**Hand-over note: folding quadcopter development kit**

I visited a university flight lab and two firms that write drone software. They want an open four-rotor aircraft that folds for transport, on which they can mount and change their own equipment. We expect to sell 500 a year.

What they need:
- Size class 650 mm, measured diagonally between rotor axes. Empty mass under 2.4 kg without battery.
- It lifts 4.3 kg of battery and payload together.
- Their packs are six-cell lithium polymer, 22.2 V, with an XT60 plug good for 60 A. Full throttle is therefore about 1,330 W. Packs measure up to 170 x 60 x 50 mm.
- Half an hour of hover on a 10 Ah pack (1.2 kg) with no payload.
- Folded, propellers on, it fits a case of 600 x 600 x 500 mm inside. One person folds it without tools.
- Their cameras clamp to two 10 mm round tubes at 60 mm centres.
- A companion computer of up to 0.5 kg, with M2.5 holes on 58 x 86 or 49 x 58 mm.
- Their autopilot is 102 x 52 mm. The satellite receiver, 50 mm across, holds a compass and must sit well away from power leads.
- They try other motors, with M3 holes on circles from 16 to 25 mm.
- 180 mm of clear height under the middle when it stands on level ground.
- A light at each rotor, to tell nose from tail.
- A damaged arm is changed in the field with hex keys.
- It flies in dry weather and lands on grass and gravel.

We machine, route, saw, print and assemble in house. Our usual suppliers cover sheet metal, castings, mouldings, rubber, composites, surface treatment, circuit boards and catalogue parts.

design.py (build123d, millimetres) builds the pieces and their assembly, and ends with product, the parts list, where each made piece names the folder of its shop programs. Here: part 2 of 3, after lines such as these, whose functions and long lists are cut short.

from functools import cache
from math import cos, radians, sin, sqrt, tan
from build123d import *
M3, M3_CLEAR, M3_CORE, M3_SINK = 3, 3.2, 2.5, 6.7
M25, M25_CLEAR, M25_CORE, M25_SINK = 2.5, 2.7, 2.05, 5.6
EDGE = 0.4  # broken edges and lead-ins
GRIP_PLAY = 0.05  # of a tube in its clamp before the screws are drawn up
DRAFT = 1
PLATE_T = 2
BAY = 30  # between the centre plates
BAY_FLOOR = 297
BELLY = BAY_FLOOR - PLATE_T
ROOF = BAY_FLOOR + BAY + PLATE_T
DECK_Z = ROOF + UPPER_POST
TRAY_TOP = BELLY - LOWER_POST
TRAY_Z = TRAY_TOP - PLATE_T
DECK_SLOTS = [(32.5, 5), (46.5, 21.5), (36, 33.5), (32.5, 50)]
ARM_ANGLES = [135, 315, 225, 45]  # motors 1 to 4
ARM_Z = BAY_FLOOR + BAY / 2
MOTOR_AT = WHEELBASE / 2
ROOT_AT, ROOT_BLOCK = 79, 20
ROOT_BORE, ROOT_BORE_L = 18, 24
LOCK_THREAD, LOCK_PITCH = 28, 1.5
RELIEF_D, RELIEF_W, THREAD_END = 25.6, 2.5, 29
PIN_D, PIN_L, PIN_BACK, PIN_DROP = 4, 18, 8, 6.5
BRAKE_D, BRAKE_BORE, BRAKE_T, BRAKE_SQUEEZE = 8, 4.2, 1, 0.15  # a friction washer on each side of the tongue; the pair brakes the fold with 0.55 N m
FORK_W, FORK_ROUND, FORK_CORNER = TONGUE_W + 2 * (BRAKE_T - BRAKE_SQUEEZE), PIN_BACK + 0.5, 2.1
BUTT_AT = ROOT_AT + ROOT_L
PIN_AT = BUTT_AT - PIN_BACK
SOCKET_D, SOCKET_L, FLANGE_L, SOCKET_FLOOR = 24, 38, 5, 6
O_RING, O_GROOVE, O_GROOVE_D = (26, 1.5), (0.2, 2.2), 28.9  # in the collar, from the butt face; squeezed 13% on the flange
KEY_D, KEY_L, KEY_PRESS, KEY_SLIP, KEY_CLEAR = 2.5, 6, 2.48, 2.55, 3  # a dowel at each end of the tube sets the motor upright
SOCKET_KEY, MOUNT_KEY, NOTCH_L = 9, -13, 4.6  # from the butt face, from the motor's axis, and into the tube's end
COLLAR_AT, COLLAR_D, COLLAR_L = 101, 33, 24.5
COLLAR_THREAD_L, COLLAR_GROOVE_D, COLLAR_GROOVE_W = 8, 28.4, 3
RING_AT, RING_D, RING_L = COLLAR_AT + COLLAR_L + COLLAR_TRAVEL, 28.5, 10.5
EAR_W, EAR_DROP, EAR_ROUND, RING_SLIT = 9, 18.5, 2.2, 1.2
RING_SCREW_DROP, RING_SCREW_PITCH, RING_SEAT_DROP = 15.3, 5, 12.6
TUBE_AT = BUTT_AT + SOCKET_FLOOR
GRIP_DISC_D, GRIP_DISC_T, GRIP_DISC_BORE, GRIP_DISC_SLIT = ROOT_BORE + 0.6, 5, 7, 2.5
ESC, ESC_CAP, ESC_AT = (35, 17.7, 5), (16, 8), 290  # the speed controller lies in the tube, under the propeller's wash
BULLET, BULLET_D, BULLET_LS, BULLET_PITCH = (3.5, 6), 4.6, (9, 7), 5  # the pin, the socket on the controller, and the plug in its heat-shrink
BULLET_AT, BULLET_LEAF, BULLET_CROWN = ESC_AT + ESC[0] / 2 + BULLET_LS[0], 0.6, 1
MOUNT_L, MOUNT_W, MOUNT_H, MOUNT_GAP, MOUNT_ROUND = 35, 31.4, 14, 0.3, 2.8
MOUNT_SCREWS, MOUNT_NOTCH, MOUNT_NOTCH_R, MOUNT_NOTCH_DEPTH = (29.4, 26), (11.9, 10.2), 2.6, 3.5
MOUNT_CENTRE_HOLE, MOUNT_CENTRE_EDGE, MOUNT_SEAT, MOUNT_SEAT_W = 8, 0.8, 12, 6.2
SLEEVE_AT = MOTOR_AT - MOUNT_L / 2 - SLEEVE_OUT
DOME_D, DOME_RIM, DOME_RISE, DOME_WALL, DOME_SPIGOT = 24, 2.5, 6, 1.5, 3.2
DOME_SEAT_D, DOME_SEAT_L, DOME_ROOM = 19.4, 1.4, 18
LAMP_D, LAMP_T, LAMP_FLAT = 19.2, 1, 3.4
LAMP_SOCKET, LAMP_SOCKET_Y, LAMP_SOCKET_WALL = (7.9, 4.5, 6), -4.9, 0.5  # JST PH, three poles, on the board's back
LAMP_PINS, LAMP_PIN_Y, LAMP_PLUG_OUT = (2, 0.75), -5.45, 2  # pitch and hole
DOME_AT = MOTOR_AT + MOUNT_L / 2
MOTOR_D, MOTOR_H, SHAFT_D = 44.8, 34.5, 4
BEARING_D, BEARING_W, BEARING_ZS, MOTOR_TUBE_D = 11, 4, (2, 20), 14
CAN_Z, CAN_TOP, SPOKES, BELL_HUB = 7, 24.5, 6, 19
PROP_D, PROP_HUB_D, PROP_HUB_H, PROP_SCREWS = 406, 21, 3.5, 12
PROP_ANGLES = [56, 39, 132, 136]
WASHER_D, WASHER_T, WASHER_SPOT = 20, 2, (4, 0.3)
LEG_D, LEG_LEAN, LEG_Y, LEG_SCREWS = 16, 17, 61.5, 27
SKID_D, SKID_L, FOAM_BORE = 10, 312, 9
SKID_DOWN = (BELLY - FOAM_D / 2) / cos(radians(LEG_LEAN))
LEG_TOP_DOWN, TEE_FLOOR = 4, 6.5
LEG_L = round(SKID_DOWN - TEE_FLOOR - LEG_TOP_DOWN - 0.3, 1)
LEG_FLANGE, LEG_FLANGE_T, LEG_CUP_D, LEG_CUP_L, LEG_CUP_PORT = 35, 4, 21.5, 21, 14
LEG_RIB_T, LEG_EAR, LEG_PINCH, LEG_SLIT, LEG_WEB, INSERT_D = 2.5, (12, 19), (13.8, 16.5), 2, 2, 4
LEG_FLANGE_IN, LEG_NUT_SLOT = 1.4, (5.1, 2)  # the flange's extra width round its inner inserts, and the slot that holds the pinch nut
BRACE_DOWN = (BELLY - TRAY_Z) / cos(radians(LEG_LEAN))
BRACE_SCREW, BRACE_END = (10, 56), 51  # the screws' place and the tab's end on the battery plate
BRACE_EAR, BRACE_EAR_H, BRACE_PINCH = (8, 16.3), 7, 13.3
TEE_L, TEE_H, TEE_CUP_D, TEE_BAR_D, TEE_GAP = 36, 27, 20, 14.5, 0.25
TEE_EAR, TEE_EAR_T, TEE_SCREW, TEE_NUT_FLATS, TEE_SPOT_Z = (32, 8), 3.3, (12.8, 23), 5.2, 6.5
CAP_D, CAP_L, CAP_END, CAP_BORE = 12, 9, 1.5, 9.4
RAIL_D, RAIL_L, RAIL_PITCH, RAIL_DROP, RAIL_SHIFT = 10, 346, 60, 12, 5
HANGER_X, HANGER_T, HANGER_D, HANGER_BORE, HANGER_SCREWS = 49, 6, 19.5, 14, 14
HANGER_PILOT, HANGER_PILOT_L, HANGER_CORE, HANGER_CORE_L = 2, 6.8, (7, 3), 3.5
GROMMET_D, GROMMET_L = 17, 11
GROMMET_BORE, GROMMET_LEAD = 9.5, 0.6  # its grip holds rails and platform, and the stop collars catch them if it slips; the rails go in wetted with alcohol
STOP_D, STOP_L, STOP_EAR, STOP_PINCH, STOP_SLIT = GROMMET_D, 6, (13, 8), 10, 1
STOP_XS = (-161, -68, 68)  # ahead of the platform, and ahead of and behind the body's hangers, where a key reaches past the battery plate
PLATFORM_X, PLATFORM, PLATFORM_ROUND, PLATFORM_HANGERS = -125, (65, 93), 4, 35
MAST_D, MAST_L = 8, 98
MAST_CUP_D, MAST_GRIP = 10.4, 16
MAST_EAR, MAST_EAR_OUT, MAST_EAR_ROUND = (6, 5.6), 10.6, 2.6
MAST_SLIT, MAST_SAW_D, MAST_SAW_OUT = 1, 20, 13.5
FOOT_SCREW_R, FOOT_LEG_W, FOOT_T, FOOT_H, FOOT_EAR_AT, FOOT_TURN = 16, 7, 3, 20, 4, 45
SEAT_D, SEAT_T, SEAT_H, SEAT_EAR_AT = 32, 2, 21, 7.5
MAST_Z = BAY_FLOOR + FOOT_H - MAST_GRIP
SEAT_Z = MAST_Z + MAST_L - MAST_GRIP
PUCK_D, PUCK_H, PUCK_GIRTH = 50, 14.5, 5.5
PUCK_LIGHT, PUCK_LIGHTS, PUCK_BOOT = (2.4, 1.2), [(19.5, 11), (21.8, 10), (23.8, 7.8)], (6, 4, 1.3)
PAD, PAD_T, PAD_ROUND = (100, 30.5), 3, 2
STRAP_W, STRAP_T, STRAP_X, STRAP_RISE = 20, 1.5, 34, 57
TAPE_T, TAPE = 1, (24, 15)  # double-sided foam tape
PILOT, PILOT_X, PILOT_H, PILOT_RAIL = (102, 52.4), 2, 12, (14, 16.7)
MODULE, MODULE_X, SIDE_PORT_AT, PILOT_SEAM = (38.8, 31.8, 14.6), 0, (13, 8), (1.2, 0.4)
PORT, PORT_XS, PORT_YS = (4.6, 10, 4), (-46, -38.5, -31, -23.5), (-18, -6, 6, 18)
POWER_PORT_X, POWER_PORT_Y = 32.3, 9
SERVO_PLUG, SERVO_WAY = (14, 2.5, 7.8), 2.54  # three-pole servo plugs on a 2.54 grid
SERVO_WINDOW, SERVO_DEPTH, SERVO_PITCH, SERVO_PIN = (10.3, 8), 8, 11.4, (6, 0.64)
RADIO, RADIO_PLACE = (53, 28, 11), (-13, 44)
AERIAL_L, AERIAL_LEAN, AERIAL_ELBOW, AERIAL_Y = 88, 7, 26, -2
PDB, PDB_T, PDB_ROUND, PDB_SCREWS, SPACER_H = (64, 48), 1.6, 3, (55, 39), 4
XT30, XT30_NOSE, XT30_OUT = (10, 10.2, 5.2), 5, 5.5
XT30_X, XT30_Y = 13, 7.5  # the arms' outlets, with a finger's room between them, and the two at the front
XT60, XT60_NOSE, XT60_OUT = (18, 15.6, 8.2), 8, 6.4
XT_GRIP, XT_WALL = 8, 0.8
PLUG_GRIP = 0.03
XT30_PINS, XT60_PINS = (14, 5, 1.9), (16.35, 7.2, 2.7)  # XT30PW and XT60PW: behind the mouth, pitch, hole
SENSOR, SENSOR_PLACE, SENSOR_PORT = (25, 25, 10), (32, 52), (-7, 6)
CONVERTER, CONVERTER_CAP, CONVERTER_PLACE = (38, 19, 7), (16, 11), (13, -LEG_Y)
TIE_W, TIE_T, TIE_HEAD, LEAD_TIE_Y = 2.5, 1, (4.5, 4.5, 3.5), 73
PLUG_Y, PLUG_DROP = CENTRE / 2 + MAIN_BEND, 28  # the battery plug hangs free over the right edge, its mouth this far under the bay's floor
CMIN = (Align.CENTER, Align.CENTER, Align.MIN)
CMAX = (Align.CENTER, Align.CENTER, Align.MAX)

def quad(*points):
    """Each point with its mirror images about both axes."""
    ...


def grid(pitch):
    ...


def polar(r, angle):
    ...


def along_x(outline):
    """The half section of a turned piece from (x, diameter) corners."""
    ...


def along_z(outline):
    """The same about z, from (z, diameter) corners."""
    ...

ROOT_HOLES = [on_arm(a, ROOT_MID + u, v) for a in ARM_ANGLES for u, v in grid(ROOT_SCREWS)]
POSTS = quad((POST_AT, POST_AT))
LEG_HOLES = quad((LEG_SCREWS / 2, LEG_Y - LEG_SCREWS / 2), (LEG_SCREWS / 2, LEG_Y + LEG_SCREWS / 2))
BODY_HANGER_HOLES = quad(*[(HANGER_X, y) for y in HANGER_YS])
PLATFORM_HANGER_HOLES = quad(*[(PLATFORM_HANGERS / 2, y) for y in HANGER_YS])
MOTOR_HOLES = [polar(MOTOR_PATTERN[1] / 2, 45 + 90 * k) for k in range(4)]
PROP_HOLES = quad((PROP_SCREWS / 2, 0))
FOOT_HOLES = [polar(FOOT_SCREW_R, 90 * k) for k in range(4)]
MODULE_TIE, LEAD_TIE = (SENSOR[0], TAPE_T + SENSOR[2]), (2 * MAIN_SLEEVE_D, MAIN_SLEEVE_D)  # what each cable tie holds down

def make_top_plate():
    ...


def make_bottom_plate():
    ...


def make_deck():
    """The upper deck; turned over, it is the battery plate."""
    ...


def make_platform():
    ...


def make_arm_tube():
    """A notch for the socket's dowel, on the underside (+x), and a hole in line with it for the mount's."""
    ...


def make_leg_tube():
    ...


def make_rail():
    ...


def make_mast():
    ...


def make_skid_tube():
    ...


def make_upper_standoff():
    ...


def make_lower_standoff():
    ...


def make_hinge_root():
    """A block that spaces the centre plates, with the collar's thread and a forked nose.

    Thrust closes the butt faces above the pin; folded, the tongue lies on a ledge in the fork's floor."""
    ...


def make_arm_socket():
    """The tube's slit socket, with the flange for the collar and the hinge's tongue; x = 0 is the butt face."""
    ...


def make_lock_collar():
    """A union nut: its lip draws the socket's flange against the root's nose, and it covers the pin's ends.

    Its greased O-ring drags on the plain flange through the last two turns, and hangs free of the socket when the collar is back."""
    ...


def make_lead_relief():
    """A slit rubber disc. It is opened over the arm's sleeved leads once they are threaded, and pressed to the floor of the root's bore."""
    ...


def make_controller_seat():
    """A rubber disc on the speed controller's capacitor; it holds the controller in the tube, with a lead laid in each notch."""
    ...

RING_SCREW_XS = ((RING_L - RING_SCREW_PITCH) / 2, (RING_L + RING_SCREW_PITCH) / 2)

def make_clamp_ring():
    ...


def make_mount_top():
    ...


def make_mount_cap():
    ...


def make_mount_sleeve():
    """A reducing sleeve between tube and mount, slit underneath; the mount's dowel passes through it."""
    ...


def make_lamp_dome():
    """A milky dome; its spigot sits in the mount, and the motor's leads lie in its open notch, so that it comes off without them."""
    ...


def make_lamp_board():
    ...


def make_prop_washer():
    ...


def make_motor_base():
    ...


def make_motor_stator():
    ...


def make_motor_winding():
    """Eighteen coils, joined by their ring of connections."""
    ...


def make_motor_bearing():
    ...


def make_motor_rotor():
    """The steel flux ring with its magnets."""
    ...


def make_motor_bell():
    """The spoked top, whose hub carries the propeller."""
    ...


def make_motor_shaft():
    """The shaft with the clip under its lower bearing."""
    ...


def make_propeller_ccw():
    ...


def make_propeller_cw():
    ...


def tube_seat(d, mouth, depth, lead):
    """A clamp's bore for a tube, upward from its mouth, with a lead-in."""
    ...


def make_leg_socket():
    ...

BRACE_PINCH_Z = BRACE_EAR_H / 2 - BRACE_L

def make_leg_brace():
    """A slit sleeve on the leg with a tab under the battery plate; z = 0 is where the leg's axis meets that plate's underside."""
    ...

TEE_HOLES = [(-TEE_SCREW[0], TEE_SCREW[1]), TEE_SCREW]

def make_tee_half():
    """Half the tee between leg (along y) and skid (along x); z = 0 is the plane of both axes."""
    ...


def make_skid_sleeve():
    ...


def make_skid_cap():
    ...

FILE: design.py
# ---------------------------------------------------------------- rails, mast and battery bay
def hanger_pins():
    """The screws' pilot holes and the pocket between them, from the hanger's foot."""
    with BuildPart() as pins:
        with Locations(Plane((0, RAIL_DROP, 0), x_dir=(1, 0, 0), z_dir=(0, -1, 0))), Locations(*quad((HANGER_SCREWS / 2, 0))):
            Cylinder(HANGER_PILOT / 2, HANGER_PILOT_L, align=CMIN)
        with BuildSketch(Plane((0, RAIL_DROP, 0), x_dir=(1, 0, 0), z_dir=(0, -1, 0))):
            SlotOverall(*HANGER_CORE)
        extrude(amount=HANGER_CORE_L, taper=DRAFT)
    return pins.part


def make_rail_hanger():
    """An eye for a grommet, about z, with its foot toward +y."""
    with BuildPart() as hanger:
        with BuildSketch():
            Circle(HANGER_D / 2)
            Rectangle(HANGER_D, RAIL_DROP + 1, align=(Align.CENTER, Align.MIN))
        extrude(amount=HANGER_T / 2, both=True, taper=DRAFT)
        split(bisect_by=Plane.XZ.offset(-RAIL_DROP), keep=Keep.TOP)
        ease = HANGER_T * tan(radians(DRAFT))
        revolve(along_z([(-HANGER_T / 2, 0), (-HANGER_T / 2, HANGER_BORE + ease), (0, HANGER_BORE), (HANGER_T / 2, HANGER_BORE + ease), (HANGER_T / 2, 0)]), Axis.Z, mode=Mode.SUBTRACT)
        add(hanger_pins(), mode=Mode.SUBTRACT)
    return hanger.part


def make_grommet():
    with BuildPart() as grommet:
        Cylinder(GROMMET_D / 2, GROMMET_L)
        fillet(grommet.edges().filter_by(GeomType.CIRCLE), 2)
        Cylinder(GROMMET_D, HANGER_T, mode=Mode.SUBTRACT)
        Cylinder(HANGER_BORE / 2, HANGER_T)
        Hole(GROMMET_BORE / 2)
        chamfer(grommet.edges(Select.LAST).filter_by(GeomType.CIRCLE), GROMMET_LEAD)
    return grommet.part


def make_stop_collar():
    """A slit ring on a rail, about z, with a pinch ear toward +x; it is too large to pass a hanger."""
    with BuildPart() as collar:
        with BuildSketch() as outline:
            Circle(STOP_D / 2)
            Rectangle(*STOP_EAR, align=(Align.MIN, Align.CENTER))
            fillet(outline.vertices().group_by(Axis.X)[-1], EDGE)
            Circle((RAIL_D + GRIP_PLAY) / 2, mode=Mode.SUBTRACT)
            Rectangle(STOP_EAR[0], STOP_SLIT, align=(Align.MIN, Align.CENTER), mode=Mode.SUBTRACT)
        extrude(amount=STOP_L / 2, both=True)
        for d, way in ((M25_CLEAR, 1), (M25, -1)):
            with BuildSketch(Plane.XZ):
                with Locations((STOP_PINCH, 0)):
                    Circle(d / 2)
            extrude(amount=way * STOP_D, mode=Mode.SUBTRACT)
    return collar.part


MAST_PINCH = MAST_EAR_OUT - MAST_EAR[1] / 2


def cup_outline():
    with BuildSketch() as outline:
        Circle(MAST_CUP_D / 2)
        Rectangle(MAST_EAR_OUT, MAST_EAR[0], align=(Align.MIN, Align.CENTER))
        fillet([v for v in outline.vertices() if v.X < MAST_CUP_D / 2 and abs(v.Y) > 1], MAST_EAR_ROUND)
    return outline.sketch


def ear_corners(length, ear_at):
    """The ear's profile as (out, along the cup), from the flange to beyond the mouth."""
    r, half, last = MAST_CUP_D / 2, MAST_EAR[1] / 2, length - 0.3
    return [(MAST_EAR_OUT + 1, last), (r, last), (r, ear_at + half), (MAST_EAR_OUT, ear_at + half), (MAST_EAR_OUT, ear_at - half), (r, ear_at - half), (r, -3)]


def mast_cup(length, ear_at):
    """A slit cup with a pinch ear toward +x; its mouth is at z = 0."""
    corners = ear_corners(length, ear_at)
    with BuildPart() as cup:
        extrude(cup_outline(), amount=length)
        with BuildSketch(Plane.XZ):
            with BuildLine():
                FilletPolyline(*corners, radius=MAST_EAR_ROUND)
                Polyline(corners[-1], (corners[0][0], corners[-1][1]), corners[0])
            make_face()
        extrude(amount=MAST_CUP_D, both=True, mode=Mode.SUBTRACT)
        add(tube_seat(MAST_D, 0, MAST_GRIP, EDGE), mode=Mode.SUBTRACT)
        with BuildSketch(Plane.XZ):
            with Locations((MAST_SAW_OUT, 0)):
                SlotOverall(2 * length - 1, MAST_SAW_D, rotation=90)
        extrude(amount=MAST_SLIT / 2, both=True, mode=Mode.SUBTRACT)
        for d, way in ((M25_CLEAR, 1), (M25, -1)):
            with BuildSketch(Plane.XZ):
                with Locations((MAST_PINCH, ear_at)):
                    Circle(d / 2)
            extrude(amount=way * MAST_CUP_D, mode=Mode.SUBTRACT)
    return cup.part


def foot_outline():
    with BuildSketch() as outline:
        for angle in (0, 90):
            SlotCenterToCenter(2 * FOOT_SCREW_R, FOOT_LEG_W, rotation=angle)
        fillet([v for v in outline.vertices() if Vector(v).length < FOOT_LEG_W], 5)
    return outline.sketch


def make_mast_foot():
    """A cup on four legs, fitted mouth up; z = 0 is the mouth."""
    with BuildPart() as foot:
        add(mast_cup(FOOT_H - FOOT_T, FOOT_EAR_AT))
        with BuildSketch(Plane.XY.offset(FOOT_H - FOOT_T)):
            add(foot_outline())
            with Locations(*FOOT_HOLES):
                Circle(M25_CLEAR / 2, mode=Mode.SUBTRACT)
        extrude(amount=FOOT_T)
    return foot.part


def make_mast_seat():
    with BuildPart() as seat:
        add(mast_cup(SEAT_H - SEAT_T, SEAT_EAR_AT))
        with Locations((0, 0, SEAT_H)):
            Cylinder(SEAT_D / 2, SEAT_T, align=CMAX)
    return seat.part


def pad(size, thickness):
    with BuildPart() as sheet:
        with BuildSketch():
            RectangleRounded(*size, PAD_ROUND)
        extrude(amount=thickness)
    return sheet.part


def make_battery_pad():
    return pad(PAD, PAD_T)


def make_tape():
    return pad(TAPE, TAPE_T)


def make_strap():
    """A loop of webbing through two slots; z = 0 is the battery plate's underside."""
    half = DECK_SLOTS[2][1] - STRAP_T / 2
    with BuildSketch() as inside:
        with Locations((0, PLATE_T + STRAP_RISE - STRAP_T - half)):
            Circle(half)
        Rectangle(2 * half, PLATE_T + STRAP_RISE - STRAP_T - half, align=(Align.CENTER, Align.MIN))
        fillet(inside.vertices().group_by(Axis.Y)[0], 0.6)
    with BuildPart() as strap:
        with BuildSketch(Plane.YZ):
            add(inside.sketch)
            offset(amount=STRAP_T)
            add(inside.sketch, mode=Mode.SUBTRACT)
        extrude(amount=STRAP_W / 2, both=True)
    return strap.part


# ---------------------------------------------------------------- electronics
def make_power_board():
    with BuildPart() as board:
        with BuildSketch():
            RectangleRounded(*PDB, PDB_ROUND)
            with Locations(*grid(PDB_SCREWS)):
                Circle(M3_CLEAR / 2, mode=Mode.SUBTRACT)
            for places, (back, pitch, hole) in ((XT30S, XT30_PINS), ([XT60_PLACE], XT60_PINS)):
                with Locations(*[Pos(0, 0, -BOARD_TOP) * place for place in places]), Locations((-back, -pitch / 2), (-back, pitch / 2)):
                    Circle(hole / 2, mode=Mode.SUBTRACT)
        extrude(amount=PDB_T)
    return board.part


def make_spacer():
    with BuildPart() as spacer:
        Cylinder(3, SPACER_H, align=CMIN)
        Hole(M3_CLEAR / 2)
    return spacer.part


def power_socket(size, nose, pins):
    """An XT socket lying on z = 0, with its mouth at x = 0 facing +x."""
    back, pitch, hole = pins
    with BuildPart() as socket:
        Box(*size, align=(Align.MAX, Align.CENTER, Align.MIN))
        with Locations((-back, -pitch / 2, size[2] / 2), (-back, pitch / 2, size[2] / 2)):
            Cylinder(hole / 2 - 0.1, size[2] / 2 + PDB_T + 1, align=CMAX)
            Box(back - nose, hole, hole, align=(Align.MIN, Align.CENTER, Align.CENTER))
        with Locations((0, 0, size[2] / 2)):
            Box(nose, size[1] - 2 * XT_WALL, size[2] - 2 * XT_WALL, align=(Align.MAX, Align.CENTER, Align.CENTER), mode=Mode.SUBTRACT)
    return socket.part


def power_plug(size, nose):
    with BuildPart() as plug:
        Box(XT_GRIP, size[1], size[2], align=(Align.MIN, Align.CENTER, Align.MIN))
        chamfer(plug.edges().filter_by(Axis.X).group_by(Axis.Y)[-1], size[2] / 4)
        with Locations((0, 0, size[2] / 2)):
            Box(nose, size[1] - 2 * XT_WALL, size[2] - 2 * XT_WALL + PLUG_GRIP, align=(Align.MAX, Align.CENTER, Align.CENTER))
    return plug.part


def make_battery_plug():
    """The shrouded XT60 half that takes the battery's; its mouth is at z = 0, facing down."""
    with BuildPart() as plug:
        with BuildSketch() as outline:
            Rectangle(XT60[2], XT60[1])
            chamfer(outline.vertices().group_by(Axis.Y)[-1], XT60[2] / 4)
        extrude(amount=XT60_NOSE + XT_GRIP)
        with BuildSketch():
            add(outline.sketch)
            offset(amount=-XT_WALL)
        extrude(amount=XT60_NOSE, mode=Mode.SUBTRACT)
    return plug.part


PORT_MOUTH = (PORT[0] - 1.6, PORT[1] - 1.6, PORT[2] - 1)
SENSOR_SOCKET = Pos(SENSOR[0] / 2, *SENSOR_PORT) * Rot(0, 90, 0)


def make_power_module():
    """The battery's leads run through it along y; the socket for the autopilot's supply faces aft."""
    with BuildPart() as module:
        Box(*SENSOR, align=CMIN)
        fillet(module.edges().filter_by(Axis.Y), 2)
        with Locations(SENSOR_SOCKET):
            Box(*PORT_MOUTH, align=CMAX, mode=Mode.SUBTRACT)
    return module.part


def cable_tie(width, height):
    """Drawn tight through two holes of the bottom plate, round what lies on it; z = 0 is the bay's floor."""
    with BuildSketch() as inside:
        with Locations((0, -PLATE_T)):
            Rectangle(width, PLATE_T + height, align=(Align.CENTER, Align.MIN))
        fillet(inside.vertices().group_by(Axis.Y)[-1], 2)
    with BuildPart() as tie:
        with BuildSketch(Plane.XZ):
            add(inside.sketch)
            offset(amount=TIE_T)
            add(inside.sketch, mode=Mode.SUBTRACT)
        extrude(amount=TIE_W / 2, both=True)
        with Locations((0, 0, height)):
            Box(*TIE_HEAD, align=CMIN)
    return tie.part


def make_module_tie():
    return cable_tie(*MODULE_TIE)


def make_lead_tie():
    return cable_tie(*LEAD_TIE)


def make_speed_controller():
    """A board in heat-shrink, about the tube's axis, with its capacitor at the supply end, -x."""
    cap_l, cap_d = ESC_CAP
    with BuildPart() as esc:
        with BuildSketch(Plane.YZ):
            SlotOverall(*ESC[1:])
        extrude(amount=ESC[0] / 2, both=True)
        with BuildSketch(Plane.YZ.offset(-ESC[0] / 2)):
            Circle(cap_d / 2)
        extrude(amount=-cap_l)
    return esc.part


def make_bullet_socket():
    """Its mouth is at x = 0."""
    (d, depth), length = BULLET, BULLET_LS[0]
    with BuildPart() as socket:
        revolve(along_x([(-length, 0), (-length, BULLET_D), (0, BULLET_D), (0, d), (-depth - 0.5, d), (-depth - 0.5, 0)]), Axis.X)
    return socket.part


def make_bullet_plug():
    """Its pin is hollow and slit into four leaves, which spring against the socket with a crown near their tips."""
    d, depth = BULLET[0] + PLUG_GRIP, BULLET[1]
    crown, neck = EDGE + BULLET_CROWN - depth, d - EDGE
    with BuildPart() as plug:
        revolve(along_x([(-depth, 0), (-depth, d - 2 * EDGE), (EDGE - depth, d), (crown, d), (crown + BULLET_CROWN, neck), (0, neck), (0, BULLET_D), (BULLET_LS[1], BULLET_D), (BULLET_LS[1], 0)]), Axis.X)
        with BuildSketch(Plane.YZ):
            Circle(d / 2 - BULLET_LEAF)
            for angle in (0, 90):
                Rectangle(BULLET_D, BULLET_LEAF, rotation=angle)
        extrude(amount=-depth, mode=Mode.SUBTRACT)
    return plug.part


LAMP_MOUTH = (LAMP_SOCKET[0] - 2 * LAMP_SOCKET_WALL, LAMP_SOCKET[1] - 2 * LAMP_SOCKET_WALL, LAMP_SOCKET[2] - 1.5)


def make_lamp_socket():
    """In the lamp board's coordinates."""
    pitch, hole = LAMP_PINS
    with BuildPart() as socket:
        with Locations((0, LAMP_SOCKET_Y, 0)):
            Box(*LAMP_SOCKET, align=CMAX)
        with Locations((0, LAMP_SOCKET_Y, -LAMP_SOCKET[2])):
            Box(*LAMP_MOUTH, align=CMIN, mode=Mode.SUBTRACT)
        with Locations((0, LAMP_PIN_Y, 0)), GridLocations(pitch, 0, 3, 1):
            Cylinder(hole / 2 - 0.05, LAMP_T + 0.5, align=CMIN)
    return socket.part


def make_lamp_plug():
    with BuildPart() as plug:
        Box(LAMP_MOUTH[0], LAMP_MOUTH[1] + PLUG_GRIP, LAMP_MOUTH[2], align=CMIN)
        Box(*LAMP_SOCKET[:2], LAMP_PLUG_OUT, align=CMAX)
    return plug.part


def make_lamp_converter():
    """A board in heat-shrink, with its capacitor at the supply end, -x."""
    cap_l, cap_d = CONVERTER_CAP
    with BuildPart() as converter:
        Box(*CONVERTER, align=CMIN)
        fillet(converter.edges().filter_by(Axis.X), 1.5)
        with Locations((-CONVERTER[0] / 2 - cap_l / 2 + 1, 0, cap_d / 2)):
            Cylinder(cap_d / 2, cap_l, rotation=(0, 90, 0))
    return converter.part


PORTS = [(x, y, PILOT_H) for x in PORT_XS for y in PORT_YS] + [(POWER_PORT_X, s * POWER_PORT_Y, PILOT_RAIL[1]) for s in (1, -1)]
SIDE_PORT = Pos(SIDE_PORT_AT[0], -PILOT[1] / 2, SIDE_PORT_AT[1]) * Rot(90, 0, 0) * Rot(0, 0, 90)


def make_autopilot_base():
    length, width = PILOT
    rail_l, rail_h = PILOT_RAIL
    with BuildPart() as base:
        with BuildSketch():
            RectangleRounded(length, width, 2)
        extrude(amount=rail_h)
        with BuildSketch(Plane.XY.offset(PILOT_SEAM[0])):
            Rectangle(length, width)
            RectangleRounded(length - 2 * PILOT_SEAM[1], width - 2 * PILOT_SEAM[1], 2, mode=Mode.SUBTRACT)
        extrude(amount=PILOT_SEAM[1], mode=Mode.SUBTRACT)
        with Locations((length / 2 - rail_l, 0, PILOT_H)):
            Box(length, width, rail_h, align=(Align.MAX, Align.CENTER, Align.MIN), mode=Mode.SUBTRACT)
        with Locations((length / 2 - rail_l, 0, 0)):
            Box(2 * (length / 2 - rail_l - POWER_PORT_X) - 0.4, width - 16, rail_h, align=(Align.MAX, Align.CENTER, Align.MIN))
        with Locations(*PORTS, SIDE_PORT):
            Box(*PORT, align=CMAX, mode=Mode.SUBTRACT)
        with Locations((length / 2, 0, rail_h / 2)), GridLocations(0, SERVO_PITCH, 1, 4):
            Box(SERVO_DEPTH, *SERVO_WINDOW, align=(Align.MAX, Align.CENTER, Align.CENTER), mode=Mode.SUBTRACT)
        with BuildSketch(Plane((length / 2 - SERVO_DEPTH, 0, rail_h / 2), x_dir=(0, 1, 0), z_dir=(1, 0, 0))):
            with GridLocations(SERVO_PITCH, 0, 4, 1), GridLocations(SERVO_WAY, SERVO_WAY, 4, 3):
                Rectangle(SERVO_PIN[1], SERVO_PIN[1])
        extrude(amount=SERVO_PIN[0])
        with Locations(*[(x, s * (width / 2 - 4), PILOT_H) for x in (POWER_PORT_X, MODULE_X - MODULE[0] / 2 + 3) for s in (1, -1)]):
            Hole(1.8, 2)
    return base.part


def make_autopilot_module():
    """The processor and sensor module, with ribbed ends and a light on its left."""
    length, width, height = MODULE
    with BuildPart() as module:
        with BuildSketch() as outline:
            Rectangle(length, width)
            chamfer(outline.vertices(), 2)
        extrude(amount=height)
        chamfer(module.edges().group_by(Axis.Z)[-1], 1)
        with Locations((0, 0, height)), GridLocations(length, 3, 2, 9):
            Box(2, 1.4, 5, align=CMAX, mode=Mode.SUBTRACT)
        with Locations((0, -width / 2, height / 4)):
            Box(1.5, 1, 2, mode=Mode.SUBTRACT)
        with Locations((0, 0, height)), GridLocations(length - 8, width - 8, 2, 2):
            Hole(1.7, 1.2)
    return module.part


def make_signal_socket():
    with BuildPart() as socket:
        Box(*PORT, align=CMAX)
        Box(*PORT_MOUTH, align=CMAX, mode=Mode.SUBTRACT)
    return socket.part


def make_signal_plug():
    with BuildPart() as plug:
        Box(PORT_MOUTH[0] + PLUG_GRIP, *PORT_MOUTH[1:], align=CMAX)
        Box(PORT[0] - 0.6, PORT[1] - 0.6, 2.5, align=CMIN)
    return plug.part


def make_servo_plug():
    with BuildPart() as plug:
        Box(*SERVO_PLUG, align=(Align.MIN, Align.CENTER, Align.CENTER))
        with BuildSketch(Plane.YZ):
            with GridLocations(0, SERVO_WAY, 1, 3):
                Rectangle(SERVO_PIN[1] - PLUG_GRIP, SERVO_PIN[1] - PLUG_GRIP)
        extrude(amount=SERVO_PIN[0] + 0.5, mode=Mode.SUBTRACT)
    return plug.part


def make_radio():
    with BuildPart() as radio:
        Box(*RADIO, align=CMIN)
        chamfer(radio.edges().filter_by(Axis.X), 1)
    return radio.part

def make_aerial():
    """A whip on an elbow; x = 0 is the radio's end face."""
    with BuildPart() as aerial:
        revolve(along_x([(0, 0), (0, 6.4), (-4, 6.4), (-4, 9), (-14, 9), (-15, 8), (-AERIAL_ELBOW, 8), (-AERIAL_ELBOW, 0)]), Axis.X)
        with BuildPart(mode=Mode.PRIVATE) as whip:
            revolve(along_z([(-4.5, 0), (-4.5, 9.4), (20, 9.4), (AERIAL_L - 14, 7.6), (AERIAL_L - 14, 7), (AERIAL_L - 13, 7), (AERIAL_L - 13, 7.6), (AERIAL_L, 7.4), (AERIAL_L, 0)]), Axis.Z)
            fillet(whip.edges().sort_by(Axis.Z)[-1], 3)
        with Locations(Pos(-AERIAL_ELBOW, 0, 0) * Rot(0, -AERIAL_LEAN, 0)):
            add(whip.part)
    return aerial.part


def make_receiver():
    """The satellite receiver with compass and safety switch; it has three lights on each side, and its cable leaves by a ribbed boot toward +x."""
    r, (boot_d, boot_l, rib) = PUCK_D / 2, PUCK_BOOT
    with BuildPart() as puck:
        with BuildSketch(Plane.XZ):
            with BuildLine():
                Polyline((0, PUCK_H), (0, 0), (r - 5, 0))
                ThreePointArc((r - 5, 0), (r, PUCK_GIRTH), (r - 4, PUCK_H - 3.5))
                TangentArc((0, PUCK_H), (r - 4, PUCK_H - 3.5), tangent=(1, 0))
            make_face()
        revolve(axis=Axis.Z)
        with Locations((r, 0, PUCK_GIRTH)):
            Cylinder(boot_d / 2 - EDGE, 2 * boot_l, rotation=(0, 90, 0))
        with Locations(*[(r + boot_l - rib * k - rib / 4, 0, PUCK_GIRTH) for k in range(3)]):
            Cylinder(boot_d / 2, rib / 2, rotation=(0, 90, 0))
        with Locations(*[(0, side * y, z) for y, z in PUCK_LIGHTS for side in (1, -1)]):
            Box(*PUCK_LIGHT, PUCK_H, align=CMIN, mode=Mode.SUBTRACT)
        with Locations((13, 0, PUCK_H - 2)):
            Cylinder(2.2, 3, align=CMIN, mode=Mode.SUBTRACT)
    return puck.part


# ---------------------------------------------------------------- standard parts; a screw's shank points to -z
def screw(d, length, head, key):
    """head: (z, diameter) corners from the shank up."""
    with BuildPart() as bolt:
        revolve(along_z([(-length, 0), (-length, 0.77 * d), (0.12 * d - length, d), *head, (head[-1][0], 0)]), Axis.Z)
        with BuildSketch(Plane.XY.offset(head[-1][0])):
            RegularPolygon(key / 2, 6, major_radius=False)
        extrude(amount=-0.4 * d, mode=Mode.SUBTRACT)
    return bolt.part


@cache
def cap_screw(d, length):
    across, key = {M3: (5.5, 2.5), M25: (4.5, 2)}[d]
    return screw(d, length, [(0, d), (0, across), (0.9 * d, across), (d, 0.91 * across)], key)


@cache
def button_screw(length):
    return screw(M3, length, [(0, M3), (0, 5.7), (0.25, 5.7), (0.66, 5.2), (1.25, 4), (1.65, 2.6)], 2)


@cache
def sunk_screw(d, length):
    across = {M3: M3_SINK, M25: M25_SINK}[d]
    return screw(d, length, [((d - across) / 2, d), (0, across)], 2 * d / 3)


@cache
def lock_nut(d):
    flats, body, height = {M3: (5.5, 2.4, 4), M25: (5, 2, 2.75)}[d]
    with BuildPart() as nut:
        with BuildSketch():
            RegularPolygon(flats / 2, 6, major_radius=False)
        extrude(amount=body)
        with Locations((0, 0, body)):
            Cone(0.47 * flats, 0.4 * flats, height - body, align=CMIN)
        Hole(d / 2)
    return nut.part


def make_insert():
    with BuildPart() as insert:
        Cylinder(INSERT_D / 2, LEG_FLANGE_T, align=CMAX)
        Hole(M3 / 2)
    return insert.part


def make_collar_ring():
    bore, cord = O_RING
    with BuildPart() as ring:
        Torus((bore + cord) / 2, cord / 2)
    return ring.part


def dowel(d, length):
    with BuildPart() as pin:
        Cylinder(d / 2, length, align=CMIN)
        chamfer(pin.edges().filter_by(GeomType.CIRCLE), 0.3)
    return pin.part


def make_hinge_pin():
    return dowel(PIN_D, PIN_L)


def make_key_pin():
    return dowel(KEY_D, KEY_L)


def make_friction_washer():
    with BuildPart() as washer:
        Cylinder(BRAKE_D / 2, BRAKE_T, align=CMIN)
        Hole(BRAKE_BORE / 2)
    return washer.part


# ---------------------------------------------------------------- places
FLIP, TO_X = Rot(180, 0, 0), Rot(0, 90, 0)
ARMS = [Rot(0, 0, a) * Pos(0, 0, ARM_Z) for a in ARM_ANGLES]
ARM_CORNERS = [tuple(round(v) for v in polar(sqrt(2), a)) for a in ARM_ANGLES]
MOUNTS = [arm * Pos(MOTOR_AT, 0, 0) for arm in ARMS]
MOTORS = [mount * Pos(0, 0, MOUNT_H) for mount in MOUNTS]
ROTORS = [motor * Rot(0, 0, p - a) for motor, p, a in zip(MOTORS, PROP_ANGLES, ARM_ANGLES)]
LAMPS = [arm * Pos(DOME_AT, 0, 0) * Plane.YZ.location for arm in ARMS]
SIDES = [Rot(0, 0, 0), Rot(0, 0, 180)]
LEGS = [side * Pos(0, LEG_Y, BELLY) * Rot(LEG_LEAN, 0, 0) for side in SIDES]
SKIDS = [leg * Pos(0, 0, -SKID_DOWN) * Rot(90, 0, 0) for leg in LEGS]
SKID_ENDS = [skid * Rot(0, a, 0) for skid in SKIDS for a in (90, -90)]
HANGER_POINTS = grid((2 * HANGER_X, RAIL_PITCH)) + [(PLATFORM_X + x, y) for x, y in grid((PLATFORM_HANGERS, RAIL_PITCH))]
HANGERS = [Pos(x, y, BELLY - RAIL_DROP) * Plane.YZ.location for x, y in HANGER_POINTS]
STOP_COLLARS = [Pos(x, side * RAIL_PITCH / 2, BELLY - RAIL_DROP) * Plane.YZ.location * Rot(0, 90 - 90 * side, 0) for x in STOP_XS for side in (-1, 1)]  # ears outboard
FOOT = Pos(PLATFORM_X, 0, BAY_FLOOR + FOOT_H) * Rot(0, 0, FOOT_TURN) * FLIP
SEAT = Pos(PLATFORM_X, 0, SEAT_Z)
RELIEF_AT, ESC_SEAT_AT = ROOT_AT + ROOT_BORE_L - GRIP_DISC_T, ESC_AT - ESC[0] / 2 - ESC_CAP[0] + 1
KEY_PLACES = [Pos(BUTT_AT + SOCKET_KEY, 0, EDGE / 2 - SOCKET_D / 2), Pos(MOTOR_AT + MOUNT_KEY, 0, MOUNT_H - KEY_L)]
BULLETS = [arm * Pos(BULLET_AT, n * BULLET_PITCH, 0) for arm in ARMS for n in (-1, 0, 1)]
LAMP_BOARDS = [place * Pos(0, 0, DOME_SEAT_L - DOME_SPIGOT - LAMP_T) for place in LAMPS]
LAMP_PLUGS = [board * Pos(0, LAMP_SOCKET_Y, -LAMP_SOCKET[2]) for board in LAMP_BOARDS]
PUCK_Z = SEAT_Z + SEAT_H + TAPE_T
BOARD_Z = BAY_FLOOR + SPACER_H
BOARD_TOP = BOARD_Z + PDB_T
XT30S = [Pos(sx * XT30_X, sy * (PDB[1] / 2 + XT30_OUT), BOARD_TOP) * Rot(0, 0, 90 * sy) for sx, sy in ARM_CORNERS] \
    + [Pos(-PDB[0] / 2 - XT30_OUT, y, BOARD_TOP) * Rot(0, 0, 180) for y in (-XT30_Y, XT30_Y)]  # four arms, the lamps' converter, and a spare
XT60_PLACE = Pos(PDB[0] / 2 + XT60_OUT, 0, BOARD_TOP)
SENSOR_FOOT, CONVERTER_FOOT = Pos(*SENSOR_PLACE, BAY_FLOOR), Pos(*CONVERTER_PLACE, BAY_FLOOR)
SENSOR_PLUG = SENSOR_FOOT * Pos(0, 0, TAPE_T) * SENSOR_SOCKET
AUTOPILOT = Pos(PILOT_X, 0, ROOF + TAPE_T)
RADIO_FOOT = Pos(*RADIO_PLACE, ROOF + TAPE_T)
USED_PORTS = [PORTS[5], PORTS[3], PORTS[16]]  # receiver, radio, power
# The output rail has two banks of two windows. The lamps take AUX 1 to 4, on one timer; the speed controllers take MAIN 1 to 4.
LAMP_WAYS, MOTOR_WAYS, FEED_WAYS = [[window * SERVO_PITCH + (1.5 - n) * SERVO_WAY for n in range(4)] for window in (-0.5, 1.5, -1.5)]
SERVO_YS = [*LAMP_WAYS, *MOTOR_WAYS, FEED_WAYS[1]]  # the last feeds the rail
TAPES = [CONVERTER_FOOT, SENSOR_FOOT, *[Pos(PILOT_X + x, 0, ROOF) * Rot(0, 0, 90) for x in (-36, 36)], Pos(*RADIO_PLACE, ROOF), Pos(PLATFORM_X, 0, PUCK_Z - TAPE_T)]
BATTERY_PLUG = Pos(SENSOR_PLACE[0], PLUG_Y, BAY_FLOOR - PLUG_DROP) * Rot(0, 0, 90)

if __name__ == "__main__":
    root, socket, collar, ring, pin = make_hinge_root(), make_arm_socket(), make_lock_collar(), make_clamp_ring(), make_hinge_pin()
    arm_tube, sleeve, mount_top, mount_cap, dome, lamp = make_arm_tube(), make_mount_sleeve(), make_mount_top(), make_mount_cap(), make_lamp_dome(), make_lamp_board()
    base, stator, winding, bearing = make_motor_base(), make_motor_stator(), make_motor_winding(), make_motor_bearing()
    rotor, bell, shaft, washer, prop_ccw, prop_cw = make_motor_rotor(), make_motor_bell(), make_motor_shaft(), make_prop_washer(), make_propeller_ccw(), make_propeller_cw()
    deck, upper_post, lower_post, hanger, grommet, rail = make_deck(), make_upper_standoff(), make_lower_standoff(), make_rail_hanger(), make_grommet(), make_rail()
    leg_socket, leg_tube, brace, tee, skid_tube, foam, cap = make_leg_socket(), make_leg_tube(), make_leg_brace(), make_tee_half(), make_skid_tube(), make_skid_sleeve(), make_skid_cap()
    insert, battery_pad, strap, tape, spacer, esc = make_insert(), make_battery_pad(), make_strap(), make_tape(), make_spacer(), make_speed_controller()
    xt30_socket, xt30_plug = power_socket(XT30, XT30_NOSE, XT30_PINS), power_plug(XT30, XT30_NOSE)
    xt60_socket, xt60_plug = power_socket(XT60, XT60_NOSE, XT60_PINS), power_plug(XT60, XT60_NOSE)
    collar_ring, relief, esc_seat, friction_washer, key_pin = make_collar_ring(), make_lead_relief(), make_controller_seat(), make_friction_washer(), make_key_pin()
    bullet_socket, bullet_plug, lamp_socket, lamp_plug = make_bullet_socket(), make_bullet_plug(), make_lamp_socket(), make_lamp_plug()
    signal_socket, signal_plug, servo_plug = make_signal_socket(), make_signal_plug(), make_servo_plug()
    stop_collar = make_stop_collar()
    ear_z, leg_ear, leg_nut = TEE_GAP + TEE_EAR_T, LEG_EAR[0] / 2 + 0.07, LEG_EAR[0] / 2 - LEG_NUT_SLOT[1]

    assembly = Compound(children=[
        Pos(0, 0, BELLY) * make_bottom_plate(),  # Bottom plate-1
        Pos(0, 0, BAY_FLOOR + BAY) * make_top_plate(),  # Top plate-1
        Pos(0, 0, DECK_Z) * deck,  # Deck-1
        Pos(0, 0, TRAY_TOP) * FLIP * deck,  # Deck-2
        *[Pos(x, y, ROOF) * upper_post for x, y in POSTS],  # Upper standoff
        *[Pos(x, y, TRAY_TOP) * lower_post for x, y in POSTS],  # Lower standoff
        *[Pos(x, y, BAY_FLOOR) * cap_screw(M3, 8) for x, y in POSTS],  # Standoff screw
        *[Pos(x, y, BAY_FLOOR + BAY) * FLIP * cap_screw(M3, 8) for x, y in POSTS],  # Standoff screw
        *[Pos(x, y, DECK_Z + PLATE_T) * sunk_screw(M3, 8) for x, y in POSTS],  # Deck screw
        *[Pos(x, y, TRAY_Z) * FLIP * sunk_screw(M3, 8) for x, y in POSTS],  # Deck screw
        *[Pos(x, y, BELLY) * FLIP * cap_screw(M3, 8) for x, y in ROOT_HOLES],  # Root screw
        *[Pos(x, y, ROOF) * cap_screw(M3, 8) for x, y in ROOT_HOLES],  # Root screw
        *[arm * Pos(ROOT_AT, 0, 0) * root for arm in ARMS],  # Hinge root
        *[arm * Pos(PIN_AT, -PIN_L / 2, -PIN_DROP) * Rot(-90, 0, 0) * pin for arm in ARMS],  # Hinge pin
        *[arm * Pos(BUTT_AT, 0, 0) * socket for arm in ARMS],  # Arm socket
        *[arm * Pos(COLLAR_AT, 0, 0) * collar for arm in ARMS],  # Lock collar
        *[arm * Pos(BUTT_AT + sum(O_GROOVE) / 2, 0, 0) * TO_X * collar_ring for arm in ARMS],  # Collar ring
        *[arm * Pos(PIN_AT, s * FORK_W / 2, -PIN_DROP) * Rot(90 * s, 0, 0) * friction_washer for arm in ARMS for s in (1, -1)],  # Friction washer
        *[arm * place * key_pin for arm in ARMS for place in KEY_PLACES],  # Key pin
        *[arm * Pos(RELIEF_AT, 0, 0) * Plane.YZ.location * relief for arm in ARMS],  # Lead relief
        *[arm * Pos(ESC_AT, 0, 0) * esc for arm in ARMS],  # Speed controller
        *[arm * Pos(ESC_SEAT_AT, 0, 0) * Plane.YZ.location * esc_seat for arm in ARMS],  # Controller seat
        *[place * bullet_socket for place in BULLETS],  # Bullet socket
        *[place * bullet_plug for place in BULLETS],  # Bullet plug
        *[arm * Pos(RING_AT, 0, 0) * ring for arm in ARMS],  # Clamp ring
        *[arm * Pos(RING_AT + x, EAR_W / 2, -RING_SCREW_DROP) * Rot(-90, 0, 0) * cap_screw(M25, 8) for arm in ARMS for x in RING_SCREW_XS],  # Ring screw
        *[arm * Pos(TUBE_AT, 0, 0) * TO_X * arm_tube for arm in ARMS],  # Arm tube
        *[arm * Pos(SLEEVE_AT, 0, 0) * sleeve for arm in ARMS],  # Mount sleeve
        *[mount * mount_top for mount in MOUNTS],  # Mount top
        *[mount * FLIP * mount_cap for mount in MOUNTS],  # Mount cap
        *[mount * FLIP * Pos(x, y, MOUNT_H - MOUNT_NOTCH_DEPTH) * cap_screw(M25, 20) for mount in MOUNTS for x, y in grid(MOUNT_SCREWS)],  # Mount screw
        *[place * dome for place in LAMPS],  # Lamp dome
        *[place * lamp for place in LAMP_BOARDS],  # Lamp board
        *[place * lamp_socket for place in LAMP_BOARDS],  # Lamp socket
        *[place * lamp_plug for place in LAMP_PLUGS],  # Lamp plug
        *[mount * Pos(x, y, MOUNT_SEAT) * FLIP * button_screw(6) for mount in MOUNTS for x, y in MOTOR_HOLES],  # Motor screw
        *[motor * base for motor in MOTORS],  # Motor base
        *[motor * stator for motor in MOTORS],  # Motor stator
        *[motor * winding for motor in MOTORS],  # Motor winding
        *[motor * Pos(0, 0, z) * bearing for motor in MOTORS for z in BEARING_ZS],  # Motor bearing
        *[place * rotor for place in ROTORS],  # Motor rotor
        *[place * bell for place in ROTORS],  # Motor bell
        *[place * shaft for place in ROTORS],  # Motor shaft
        *[place * Pos(0, 0, MOTOR_H) * prop_ccw for place in ROTORS[:2]],  # Propeller CCW
        *[place * Pos(0, 0, MOTOR_H) * prop_cw for place in ROTORS[2:]],  # Propeller CW
        *[place * Pos(0, 0, MOTOR_H + PROP_HUB_H) * washer for place in ROTORS],  # Prop washer
        *[place * Pos(x, y, MOTOR_H + PROP_HUB_H + WASHER_T) * button_screw(10) for place in ROTORS for x, y in PROP_HOLES],  # Prop screw
        *[leg * leg_socket for leg in LEGS],  # Leg socket
        *[side * Pos(x, LEG_Y + y, BELLY) * insert for side in SIDES for x, y in grid((LEG_SCREWS, LEG_SCREWS))],  # Insert
        *[Pos(x, y, BAY_FLOOR) * cap_screw(M3, 8) for x, y in LEG_HOLES],  # Leg screw
        *[leg * Pos(-leg_ear, -LEG_PINCH[0], -LEG_PINCH[1]) * Rot(0, -90, 0) * cap_screw(M25, 20) for leg in LEGS],  # Pinch screw
        *[leg * Pos(leg_nut, -LEG_PINCH[0], -LEG_PINCH[1]) * TO_X * lock_nut(M25) for leg in LEGS],  # Pinch nut
        *[leg * Pos(0, 0, -LEG_TOP_DOWN - LEG_L) * leg_tube for leg in LEGS],  # Leg tube
        *[leg * Pos(0, 0, -BRACE_DOWN) * brace for leg in LEGS],  # Leg brace
        *[Pos(x, y, TRAY_TOP) * cap_screw(M3, 6) for x, y in quad(BRACE_SCREW)],  # Brace screw
        *[leg * Pos(-BRACE_EAR[0] / 2, -BRACE_PINCH, BRACE_PINCH_Z - BRACE_DOWN) * Rot(0, -90, 0) * cap_screw(M25, 8) for leg in LEGS],  # Brace pinch screw
        *[skid * Rot(0, a, 0) * tee for skid in SKIDS for a in (0, 180)],  # Tee half
        *[skid * Rot(0, 180, 0) * Pos(x, y, ear_z) * cap_screw(M25, 10) for skid in SKIDS for x, y in TEE_HOLES],  # Tee screw
        *[skid * Pos(x, y, ear_z) * lock_nut(M25) for skid in SKIDS for x, y in TEE_HOLES],  # Tee nut
        *[skid * Rot(0, 180, 0) * Pos(0, 0, TEE_SPOT_Z) * cap_screw(M25, 16) for skid in SKIDS],  # Skid screw
        *[skid * Pos(0, 0, TEE_SPOT_Z) * lock_nut(M25) for skid in SKIDS],  # Skid nut
        *[skid * TO_X * Pos(0, 0, -SKID_L / 2) * skid_tube for skid in SKIDS],  # Skid tube
        *[end * Pos(0, 0, TEE_L / 2 + 0.2) * foam for end in SKID_ENDS],  # Skid sleeve
        *[end * Pos(0, 0, SKID_L / 2 + CAP_END - CAP_L) * cap for end in SKID_ENDS],  # Skid cap
        *[Pos(x, y, TRAY_TOP) * battery_pad for x, y in quad((0, PAD[1] / 2 + 0.25))],  # Battery pad
        *[Pos(x, y, TRAY_Z) * strap for x, y in quad((STRAP_X, 0))],  # Battery strap
        *[place * hanger for place in HANGERS],  # Rail hanger
        *[place * grommet for place in HANGERS],  # Grommet
        *[Pos(x, y, BAY_FLOOR) * cap_screw(M25, 8) for x, y in BODY_HANGER_HOLES],  # Hanger screw
        *[Pos(RAIL_SHIFT - RAIL_L / 2, y, BELLY - RAIL_DROP) * TO_X * rail for y in (-RAIL_PITCH / 2, RAIL_PITCH / 2)],  # Rail
        *[place * stop_collar for place in STOP_COLLARS],  # Stop collar
        *[place * Pos(STOP_PINCH, -STOP_EAR[1] / 2, 0) * Rot(90, 0, 0) * cap_screw(M25, 8) for place in STOP_COLLARS],  # Stop screw
        Pos(PLATFORM_X, 0, BELLY) * make_platform(),  # Platform-1
        *[Pos(PLATFORM_X + x, y, BAY_FLOOR) * sunk_screw(M25, 8) for x, y in PLATFORM_HANGER_HOLES],  # Platform screw
        FOOT * make_mast_foot(),  # Mast foot-1
        *[FOOT * Pos(x, y, FOOT_H + PLATE_T) * cap_screw(M25, 10) for x, y in FOOT_HOLES],  # Foot screw
        *[FOOT * Pos(x, y, FOOT_H - FOOT_T) * FLIP * lock_nut(M25) for x, y in FOOT_HOLES],  # Foot nut
        Pos(PLATFORM_X, 0, MAST_Z) * make_mast(),  # Mast-1
        SEAT * make_mast_seat(),  # Mast seat-1
        *[cup * Pos(MAST_PINCH, -MAST_EAR[0] / 2, z) * Rot(90, 0, 0) * cap_screw(M25, 6) for cup, z in ((FOOT, FOOT_EAR_AT), (SEAT, SEAT_EAR_AT))],  # Mast screw
        Pos(PLATFORM_X, 0, PUCK_Z) * make_receiver(),  # Receiver-1
        Pos(0, 0, BOARD_Z) * make_power_board(),  # Power board-1
        *[Pos(x, y, BAY_FLOOR) * spacer for x, y in grid(PDB_SCREWS)],  # Board spacer
        *[Pos(x, y, BELLY) * FLIP * cap_screw(M3, 12) for x, y in grid(PDB_SCREWS)],  # Board screw
        *[Pos(x, y, BOARD_TOP) * lock_nut(M3) for x, y in grid(PDB_SCREWS)],  # Board nut
        *[place * xt30_socket for place in XT30S],  # XT30 socket
        *[place * xt30_plug for place in XT30S[:-1]],  # XT30 plug
        XT60_PLACE * xt60_socket,  # XT60 socket-1
        XT60_PLACE * xt60_plug,  # XT60 plug-1
        BATTERY_PLUG * make_battery_plug(),  # Battery plug-1
        SENSOR_FOOT * Pos(0, 0, TAPE_T) * make_power_module(),  # Power module-1
        SENSOR_FOOT * make_module_tie(),  # Module tie-1
        Pos(SENSOR_PLACE[0], LEAD_TIE_Y, BAY_FLOOR) * make_lead_tie(),  # Lead tie-1
        CONVERTER_FOOT * Pos(0, 0, TAPE_T) * make_lamp_converter(),  # Lamp converter-1
        *[place * tape for place in TAPES],  # Tape
        AUTOPILOT * make_autopilot_base(),  # Autopilot base-1
        AUTOPILOT * Pos(MODULE_X, 0, PILOT_H) * make_autopilot_module(),  # Autopilot module-1
        *[AUTOPILOT * place * signal_socket for place in [*map(Pos, PORTS), SIDE_PORT]],  # Signal socket
        *[AUTOPILOT * Pos(port) * signal_plug for port in USED_PORTS],  # Signal plug
        SENSOR_PLUG * signal_plug,  # Signal plug-4
        *[AUTOPILOT * Pos(PILOT[0] / 2 - SERVO_DEPTH, y, PILOT_RAIL[1] / 2) * servo_plug for y in SERVO_YS],  # Servo plug
        RADIO_FOOT * make_radio(),  # Radio-1
        RADIO_FOOT * Pos(-RADIO[0] / 2, AERIAL_Y, RADIO[2] / 2) * make_aerial(),  # Aerial-1
    ])

    def copies(name, first, last=None):
        return [f"{name}-{n}" for n in range(first, (last or first) + 1)]

    def share(name, k, each):
        """The copies of the k-th arm or leg."""
        return copies(name, (k - 1) * each + 1, k * each)

    def at(place, *point):
        return [round(v, 3) for v in (place * Pos(*point)).position]

    def way(place, *direction):
        return [round(v, 5) for v in (place * Pos(*direction)).position - place.position]

    def put(names, direction=(0, 0, 1), travel=40, **more):
        return {"put": [names] if isinstance(names, str) else names, "from": list(direction), "travel": travel, **more}

    def thread(d, pitch, start, end, male=False):
        return {"male": male, "d": d, "pitch": pitch, "from": list(start), "to": list(end)}

    def made(name, material, finish, **more):
        return {name: {"folder": name.lower().replace(" ", "_"), "material": material, "finish": finish, **more}}

    def bought(name, what, finish, material, grams, **more):
        return {name: {"bought": what, "finish": finish, "material": material, "grams": grams, **more}}

    def standard(what, *names):
        return {name: {"bought": what, "finish": "stainless steel"} for name in names}

    UP, DOWN, FOUR = (0, 0, 1), (0, 0, -1), (1, 2, 3, 4)
    CARBON = "phenolic laminate"
    ALLOY, HINGE_ALLOY, NYLON = "aluminium 6061-T6", "aluminium 7075-T6", "PA6-GF30"
    TWILL, ANODISED, BLACK = "#2b2a2b plastic", "black anodised", "black plastic"
    MOTOR = "brushless outrunner motor MN4014, 330 rpm/V, 22.2 V 25 A"
    ESC_UNIT = "brushless speed controller 45 A, 2 to 6 cells, with capacitor, 3.5 mm bullet sockets, current sensor and settable current limit"
    PILOT_UNIT = "autopilot Pixhawk 6X on its baseboard, 5 V 1.5 A"
    RADIO_UNIT = "telemetry radio 915 MHz 100 mW with aerial, 5 V"
    FORMING = [thread(M25, -1.1, (0, 0, -PLATE_T), (0, 0, -8), True)]
    pieces = {
        **made("Bottom plate", CARBON, TWILL), **made("Top plate", CARBON, TWILL), **made("Deck", CARBON, TWILL), **made("Platform", CARBON, TWILL),
        **made("Arm tube", CARBON, TWILL), **made("Leg tube", CARBON, TWILL), **made("Skid tube", CARBON, TWILL), **made("Rail", CARBON, TWILL), **made("Mast", CARBON, TWILL),
        **made("Upper standoff", ALLOY, ANODISED), **made("Lower standoff", ALLOY, ANODISED),
        **made("Hinge root", HINGE_ALLOY, ANODISED, threads=[thread(LOCK_THREAD, LOCK_PITCH, (ROOT_BLOCK + RELIEF_W, 0, 0), (THREAD_END, 0, 0), True)]),
        **made("Lock collar", ALLOY, ANODISED, threads=[thread(LOCK_THREAD, LOCK_PITCH, (0, 0, 0), (COLLAR_THREAD_L, 0, 0))]),
        **made("Arm socket", HINGE_ALLOY, ANODISED), **made("Clamp ring", ALLOY, ANODISED), **made("Mount sleeve", ALLOY, ANODISED),
        **made("Mount top", ALLOY, ANODISED), **made("Mount cap", ALLOY, ANODISED), **made("Prop washer", ALLOY, "aluminium"),
        **made("Leg brace", ALLOY, ANODISED), **made("Mast foot", ALLOY, ANODISED), **made("Mast seat", ALLOY, ANODISED), **made("Stop collar", ALLOY, ANODISED),
        **made("Leg socket", NYLON, BLACK), **made("Tee half", NYLON, BLACK), **made("Rail hanger", NYLON, BLACK), **made("Lamp dome", "PC", "#c4bcba plastic"),
        **made("Skid sleeve", "foam", "black foam"), **made("Skid cap", "rubber EPDM", "black rubber"), **made("Battery pad", "rubber EPDM", "black rubber"),

        **made("Lead relief", "rubber EPDM", "black rubber"), **made("Controller seat", "rubber EPDM", "black rubber"),
        **made("Power board", "FR4", BLACK), **made("Lamp board", "FR4", "white plastic"),
        **bought("Motor base", MOTOR, "#77787c paint", ALLOY, 19, threads=[thread(M3, 0.5, (x, y, 0), (x, y, 5)) for x, y in MOTOR_HOLES]),
        **bought("Motor stator", MOTOR, "#3d4a40 paint", "electrical steel M270-35A", 42), **bought("Motor winding", MOTOR, "copper", "copper", 38),
        **bought("Motor bearing", MOTOR, "steel", "bearing steel 100Cr6", 1.7), **bought("Motor rotor", MOTOR, "black paint", "mild steel S235", 33),
        **bought("Motor bell", MOTOR, "#74767b paint", ALLOY, 11, threads=[thread(M3, 0.5, (x, y, MOTOR_H), (x, y, CAN_TOP + 3.5)) for x, y in PROP_HOLES]),
        **bought("Motor shaft", MOTOR, "steel", "stainless steel 420", 3.8),
        **bought("Propeller CCW", "carbon propeller 16 x 5.5 inch, anticlockwise", "#3c3a3b plastic", CARBON, 27),
        **bought("Propeller CW", "carbon propeller 16 x 5.5 inch, clockwise", "#3c3a3b plastic", CARBON, 27),
        **bought("Speed controller", ESC_UNIT, "#242020 plastic", "FR4", 11), **bought("Bullet socket", ESC_UNIT, BLACK, "brass C360", 0.6),
        **bought("Bullet plug", "bullet plug 3.5 mm, 50 A, in heat-shrink", BLACK, "brass C360", 0.6),
        **bought("Lamp socket", "JST PH socket B3B-PH-K, 2 A", "white plastic", "PA6", 0.2), **bought("Lamp plug", "JST PH plug PHR-3, 2 A", "white plastic", "PA6", 0.2),
        **bought("Lamp converter", "step-down converter, 2 to 8 cells to 5 V 3 A, with capacitor", "#242020 plastic", "FR4", 11),
        **bought("Power module", "power module PM02D, 60 A, 100 A burst, 5.2 V 3 A", BLACK, "FR4", 20),
        **bought("Module tie", "cable tie 2.5 x 150, 80 N", BLACK, "PA6", 0.3), **bought("Lead tie", "cable tie 2.5 x 100, 80 N", BLACK, "PA6", 0.2),
        **bought("Autopilot base", PILOT_UNIT, BLACK, ALLOY, 48), **bought("Autopilot module", PILOT_UNIT, "#232325 plastic", ALLOY, 23),
        **bought("Signal socket", PILOT_UNIT, "#d9c3a0 plastic", "PA6", 0.15),
        **bought("Signal plug", "JST GH plug", "white plastic", "PA6", 0.2), **bought("Servo plug", "servo plug, 3 poles, 2.54 pitch", BLACK, "PA6", 0.3),
        **bought("Radio", RADIO_UNIT, BLACK, ALLOY, 15), **bought("Aerial", RADIO_UNIT, BLACK, "TPE", 8),
        **bought("Receiver", "GNSS receiver M10 with compass, buzzer and safety switch, 5 V 0.2 A", "#232325 plastic", "ABS", 32),
        **bought("XT30 socket", "XT30PW socket, 30 A", "#f0b020 plastic", "PA6", 1.5), **bought("XT30 plug", "XT30 plug, 30 A", "#f0b020 plastic", "PA6", 1),
        **bought("XT60 socket", "XT60PW socket, 60 A", "#f0b020 plastic", "PA6", 4), **bought("XT60 plug", "XT60 plug, 60 A", "#f0b020 plastic", "PA6", 3.5),
        **bought("Battery plug", "XT60 male plug, 60 A", "#f0b020 plastic", "PA6", 3.5),
        **bought("Hinge pin", "hardened stainless dowel pin ISO 8734, 4 m6 x 18", "stainless steel", "stainless steel 420", 1.8),
        "Collar ring": {"bought": "ORING 26x1.5", "material": "rubber NBR", "finish": "black rubber"},
        **bought("Friction washer", "self-adhesive polyurethane washer 8 x 4.2 x 1, 90 Shore A", "black rubber", "TPU", 0.04), **standard("ISO2338 2.5x6", "Key pin"),
        **bought("Board spacer", "nylon spacer 6 x 3.2 x 4", BLACK, "PA6", 0.1), **bought("Tape", "double-sided foam tape pad 24 x 15 x 1", "dark grey foam", "foam", 0.1),
        **bought("Grommet", f"rubber grommet, 40 Shore A, bore {GROMMET_BORE} for a 10 tube, for a 14 hole in a 6 wall", "black rubber", "rubber EPDM", 1.2),
        **bought("Battery strap", "hook-and-loop strap 20 x 350", "black fabric", "fabric", 5),
        **bought("Hanger screw", "thread-forming socket screw 2.5 x 8 for plastics", "stainless steel", "stainless steel 304", 0.55, threads=FORMING),
        **bought("Platform screw", "thread-forming countersunk screw 2.5 x 8 for plastics", "stainless steel", "stainless steel 304", 0.4, threads=FORMING),
        **standard("ISO4762 M3x8", "Standoff screw", "Root screw", "Leg screw"), **standard("ISO10642 M3x8", "Deck screw"),
        **standard("ISO4762 M3x6", "Brace screw"), **standard("ISO4762 M3x12", "Board screw"), **standard("ISO4762 M2.5x6", "Mast screw"),
        **standard("ISO4762 M2.5x8", "Ring screw", "Brace pinch screw", "Stop screw"), **standard("ISO4762 M2.5x10", "Tee screw", "Foot screw"),
        **standard("ISO4762 M2.5x16", "Skid screw"), **standard("ISO4762 M2.5x20", "Mount screw", "Pinch screw"),
        **standard("ISO7380 M3x6", "Motor screw"), **standard("ISO7380 M3x10", "Prop screw"),
        **standard("ISO10511 M2.5", "Pinch nut", "Tee nut", "Skid nut", "Foot nut"), **standard("ISO10511 M3", "Board nut"), "Insert": {"bought": "INSERT M3x4"},
    }

    # ---- Arms: bodies, joints and how each is built
    # Every screw in a metal thread goes in with medium threadlocker; the nuts have nylon inserts.
    # The collar's O-ring, thread and lip take silicone grease; the friction washers stay dry.
    # An arm is built and wired aside, with its speed controller: the leads go down the tube and through the hinge with their plugs on, the XT30 last.
    # It is changed as a unit, with the lid lifted: one XT30, two servo plugs and its root screws. Motor and lamp unplug at the tube's end,
    # to which the controller is drawn in its seat on the leads' slack.
    bodies, joints, stops, drives, joins, order = {"frame": []}, [], [], [], [], []
    props = copies("Propeller CCW", 1, 2) + copies("Propeller CW", 1, 2)
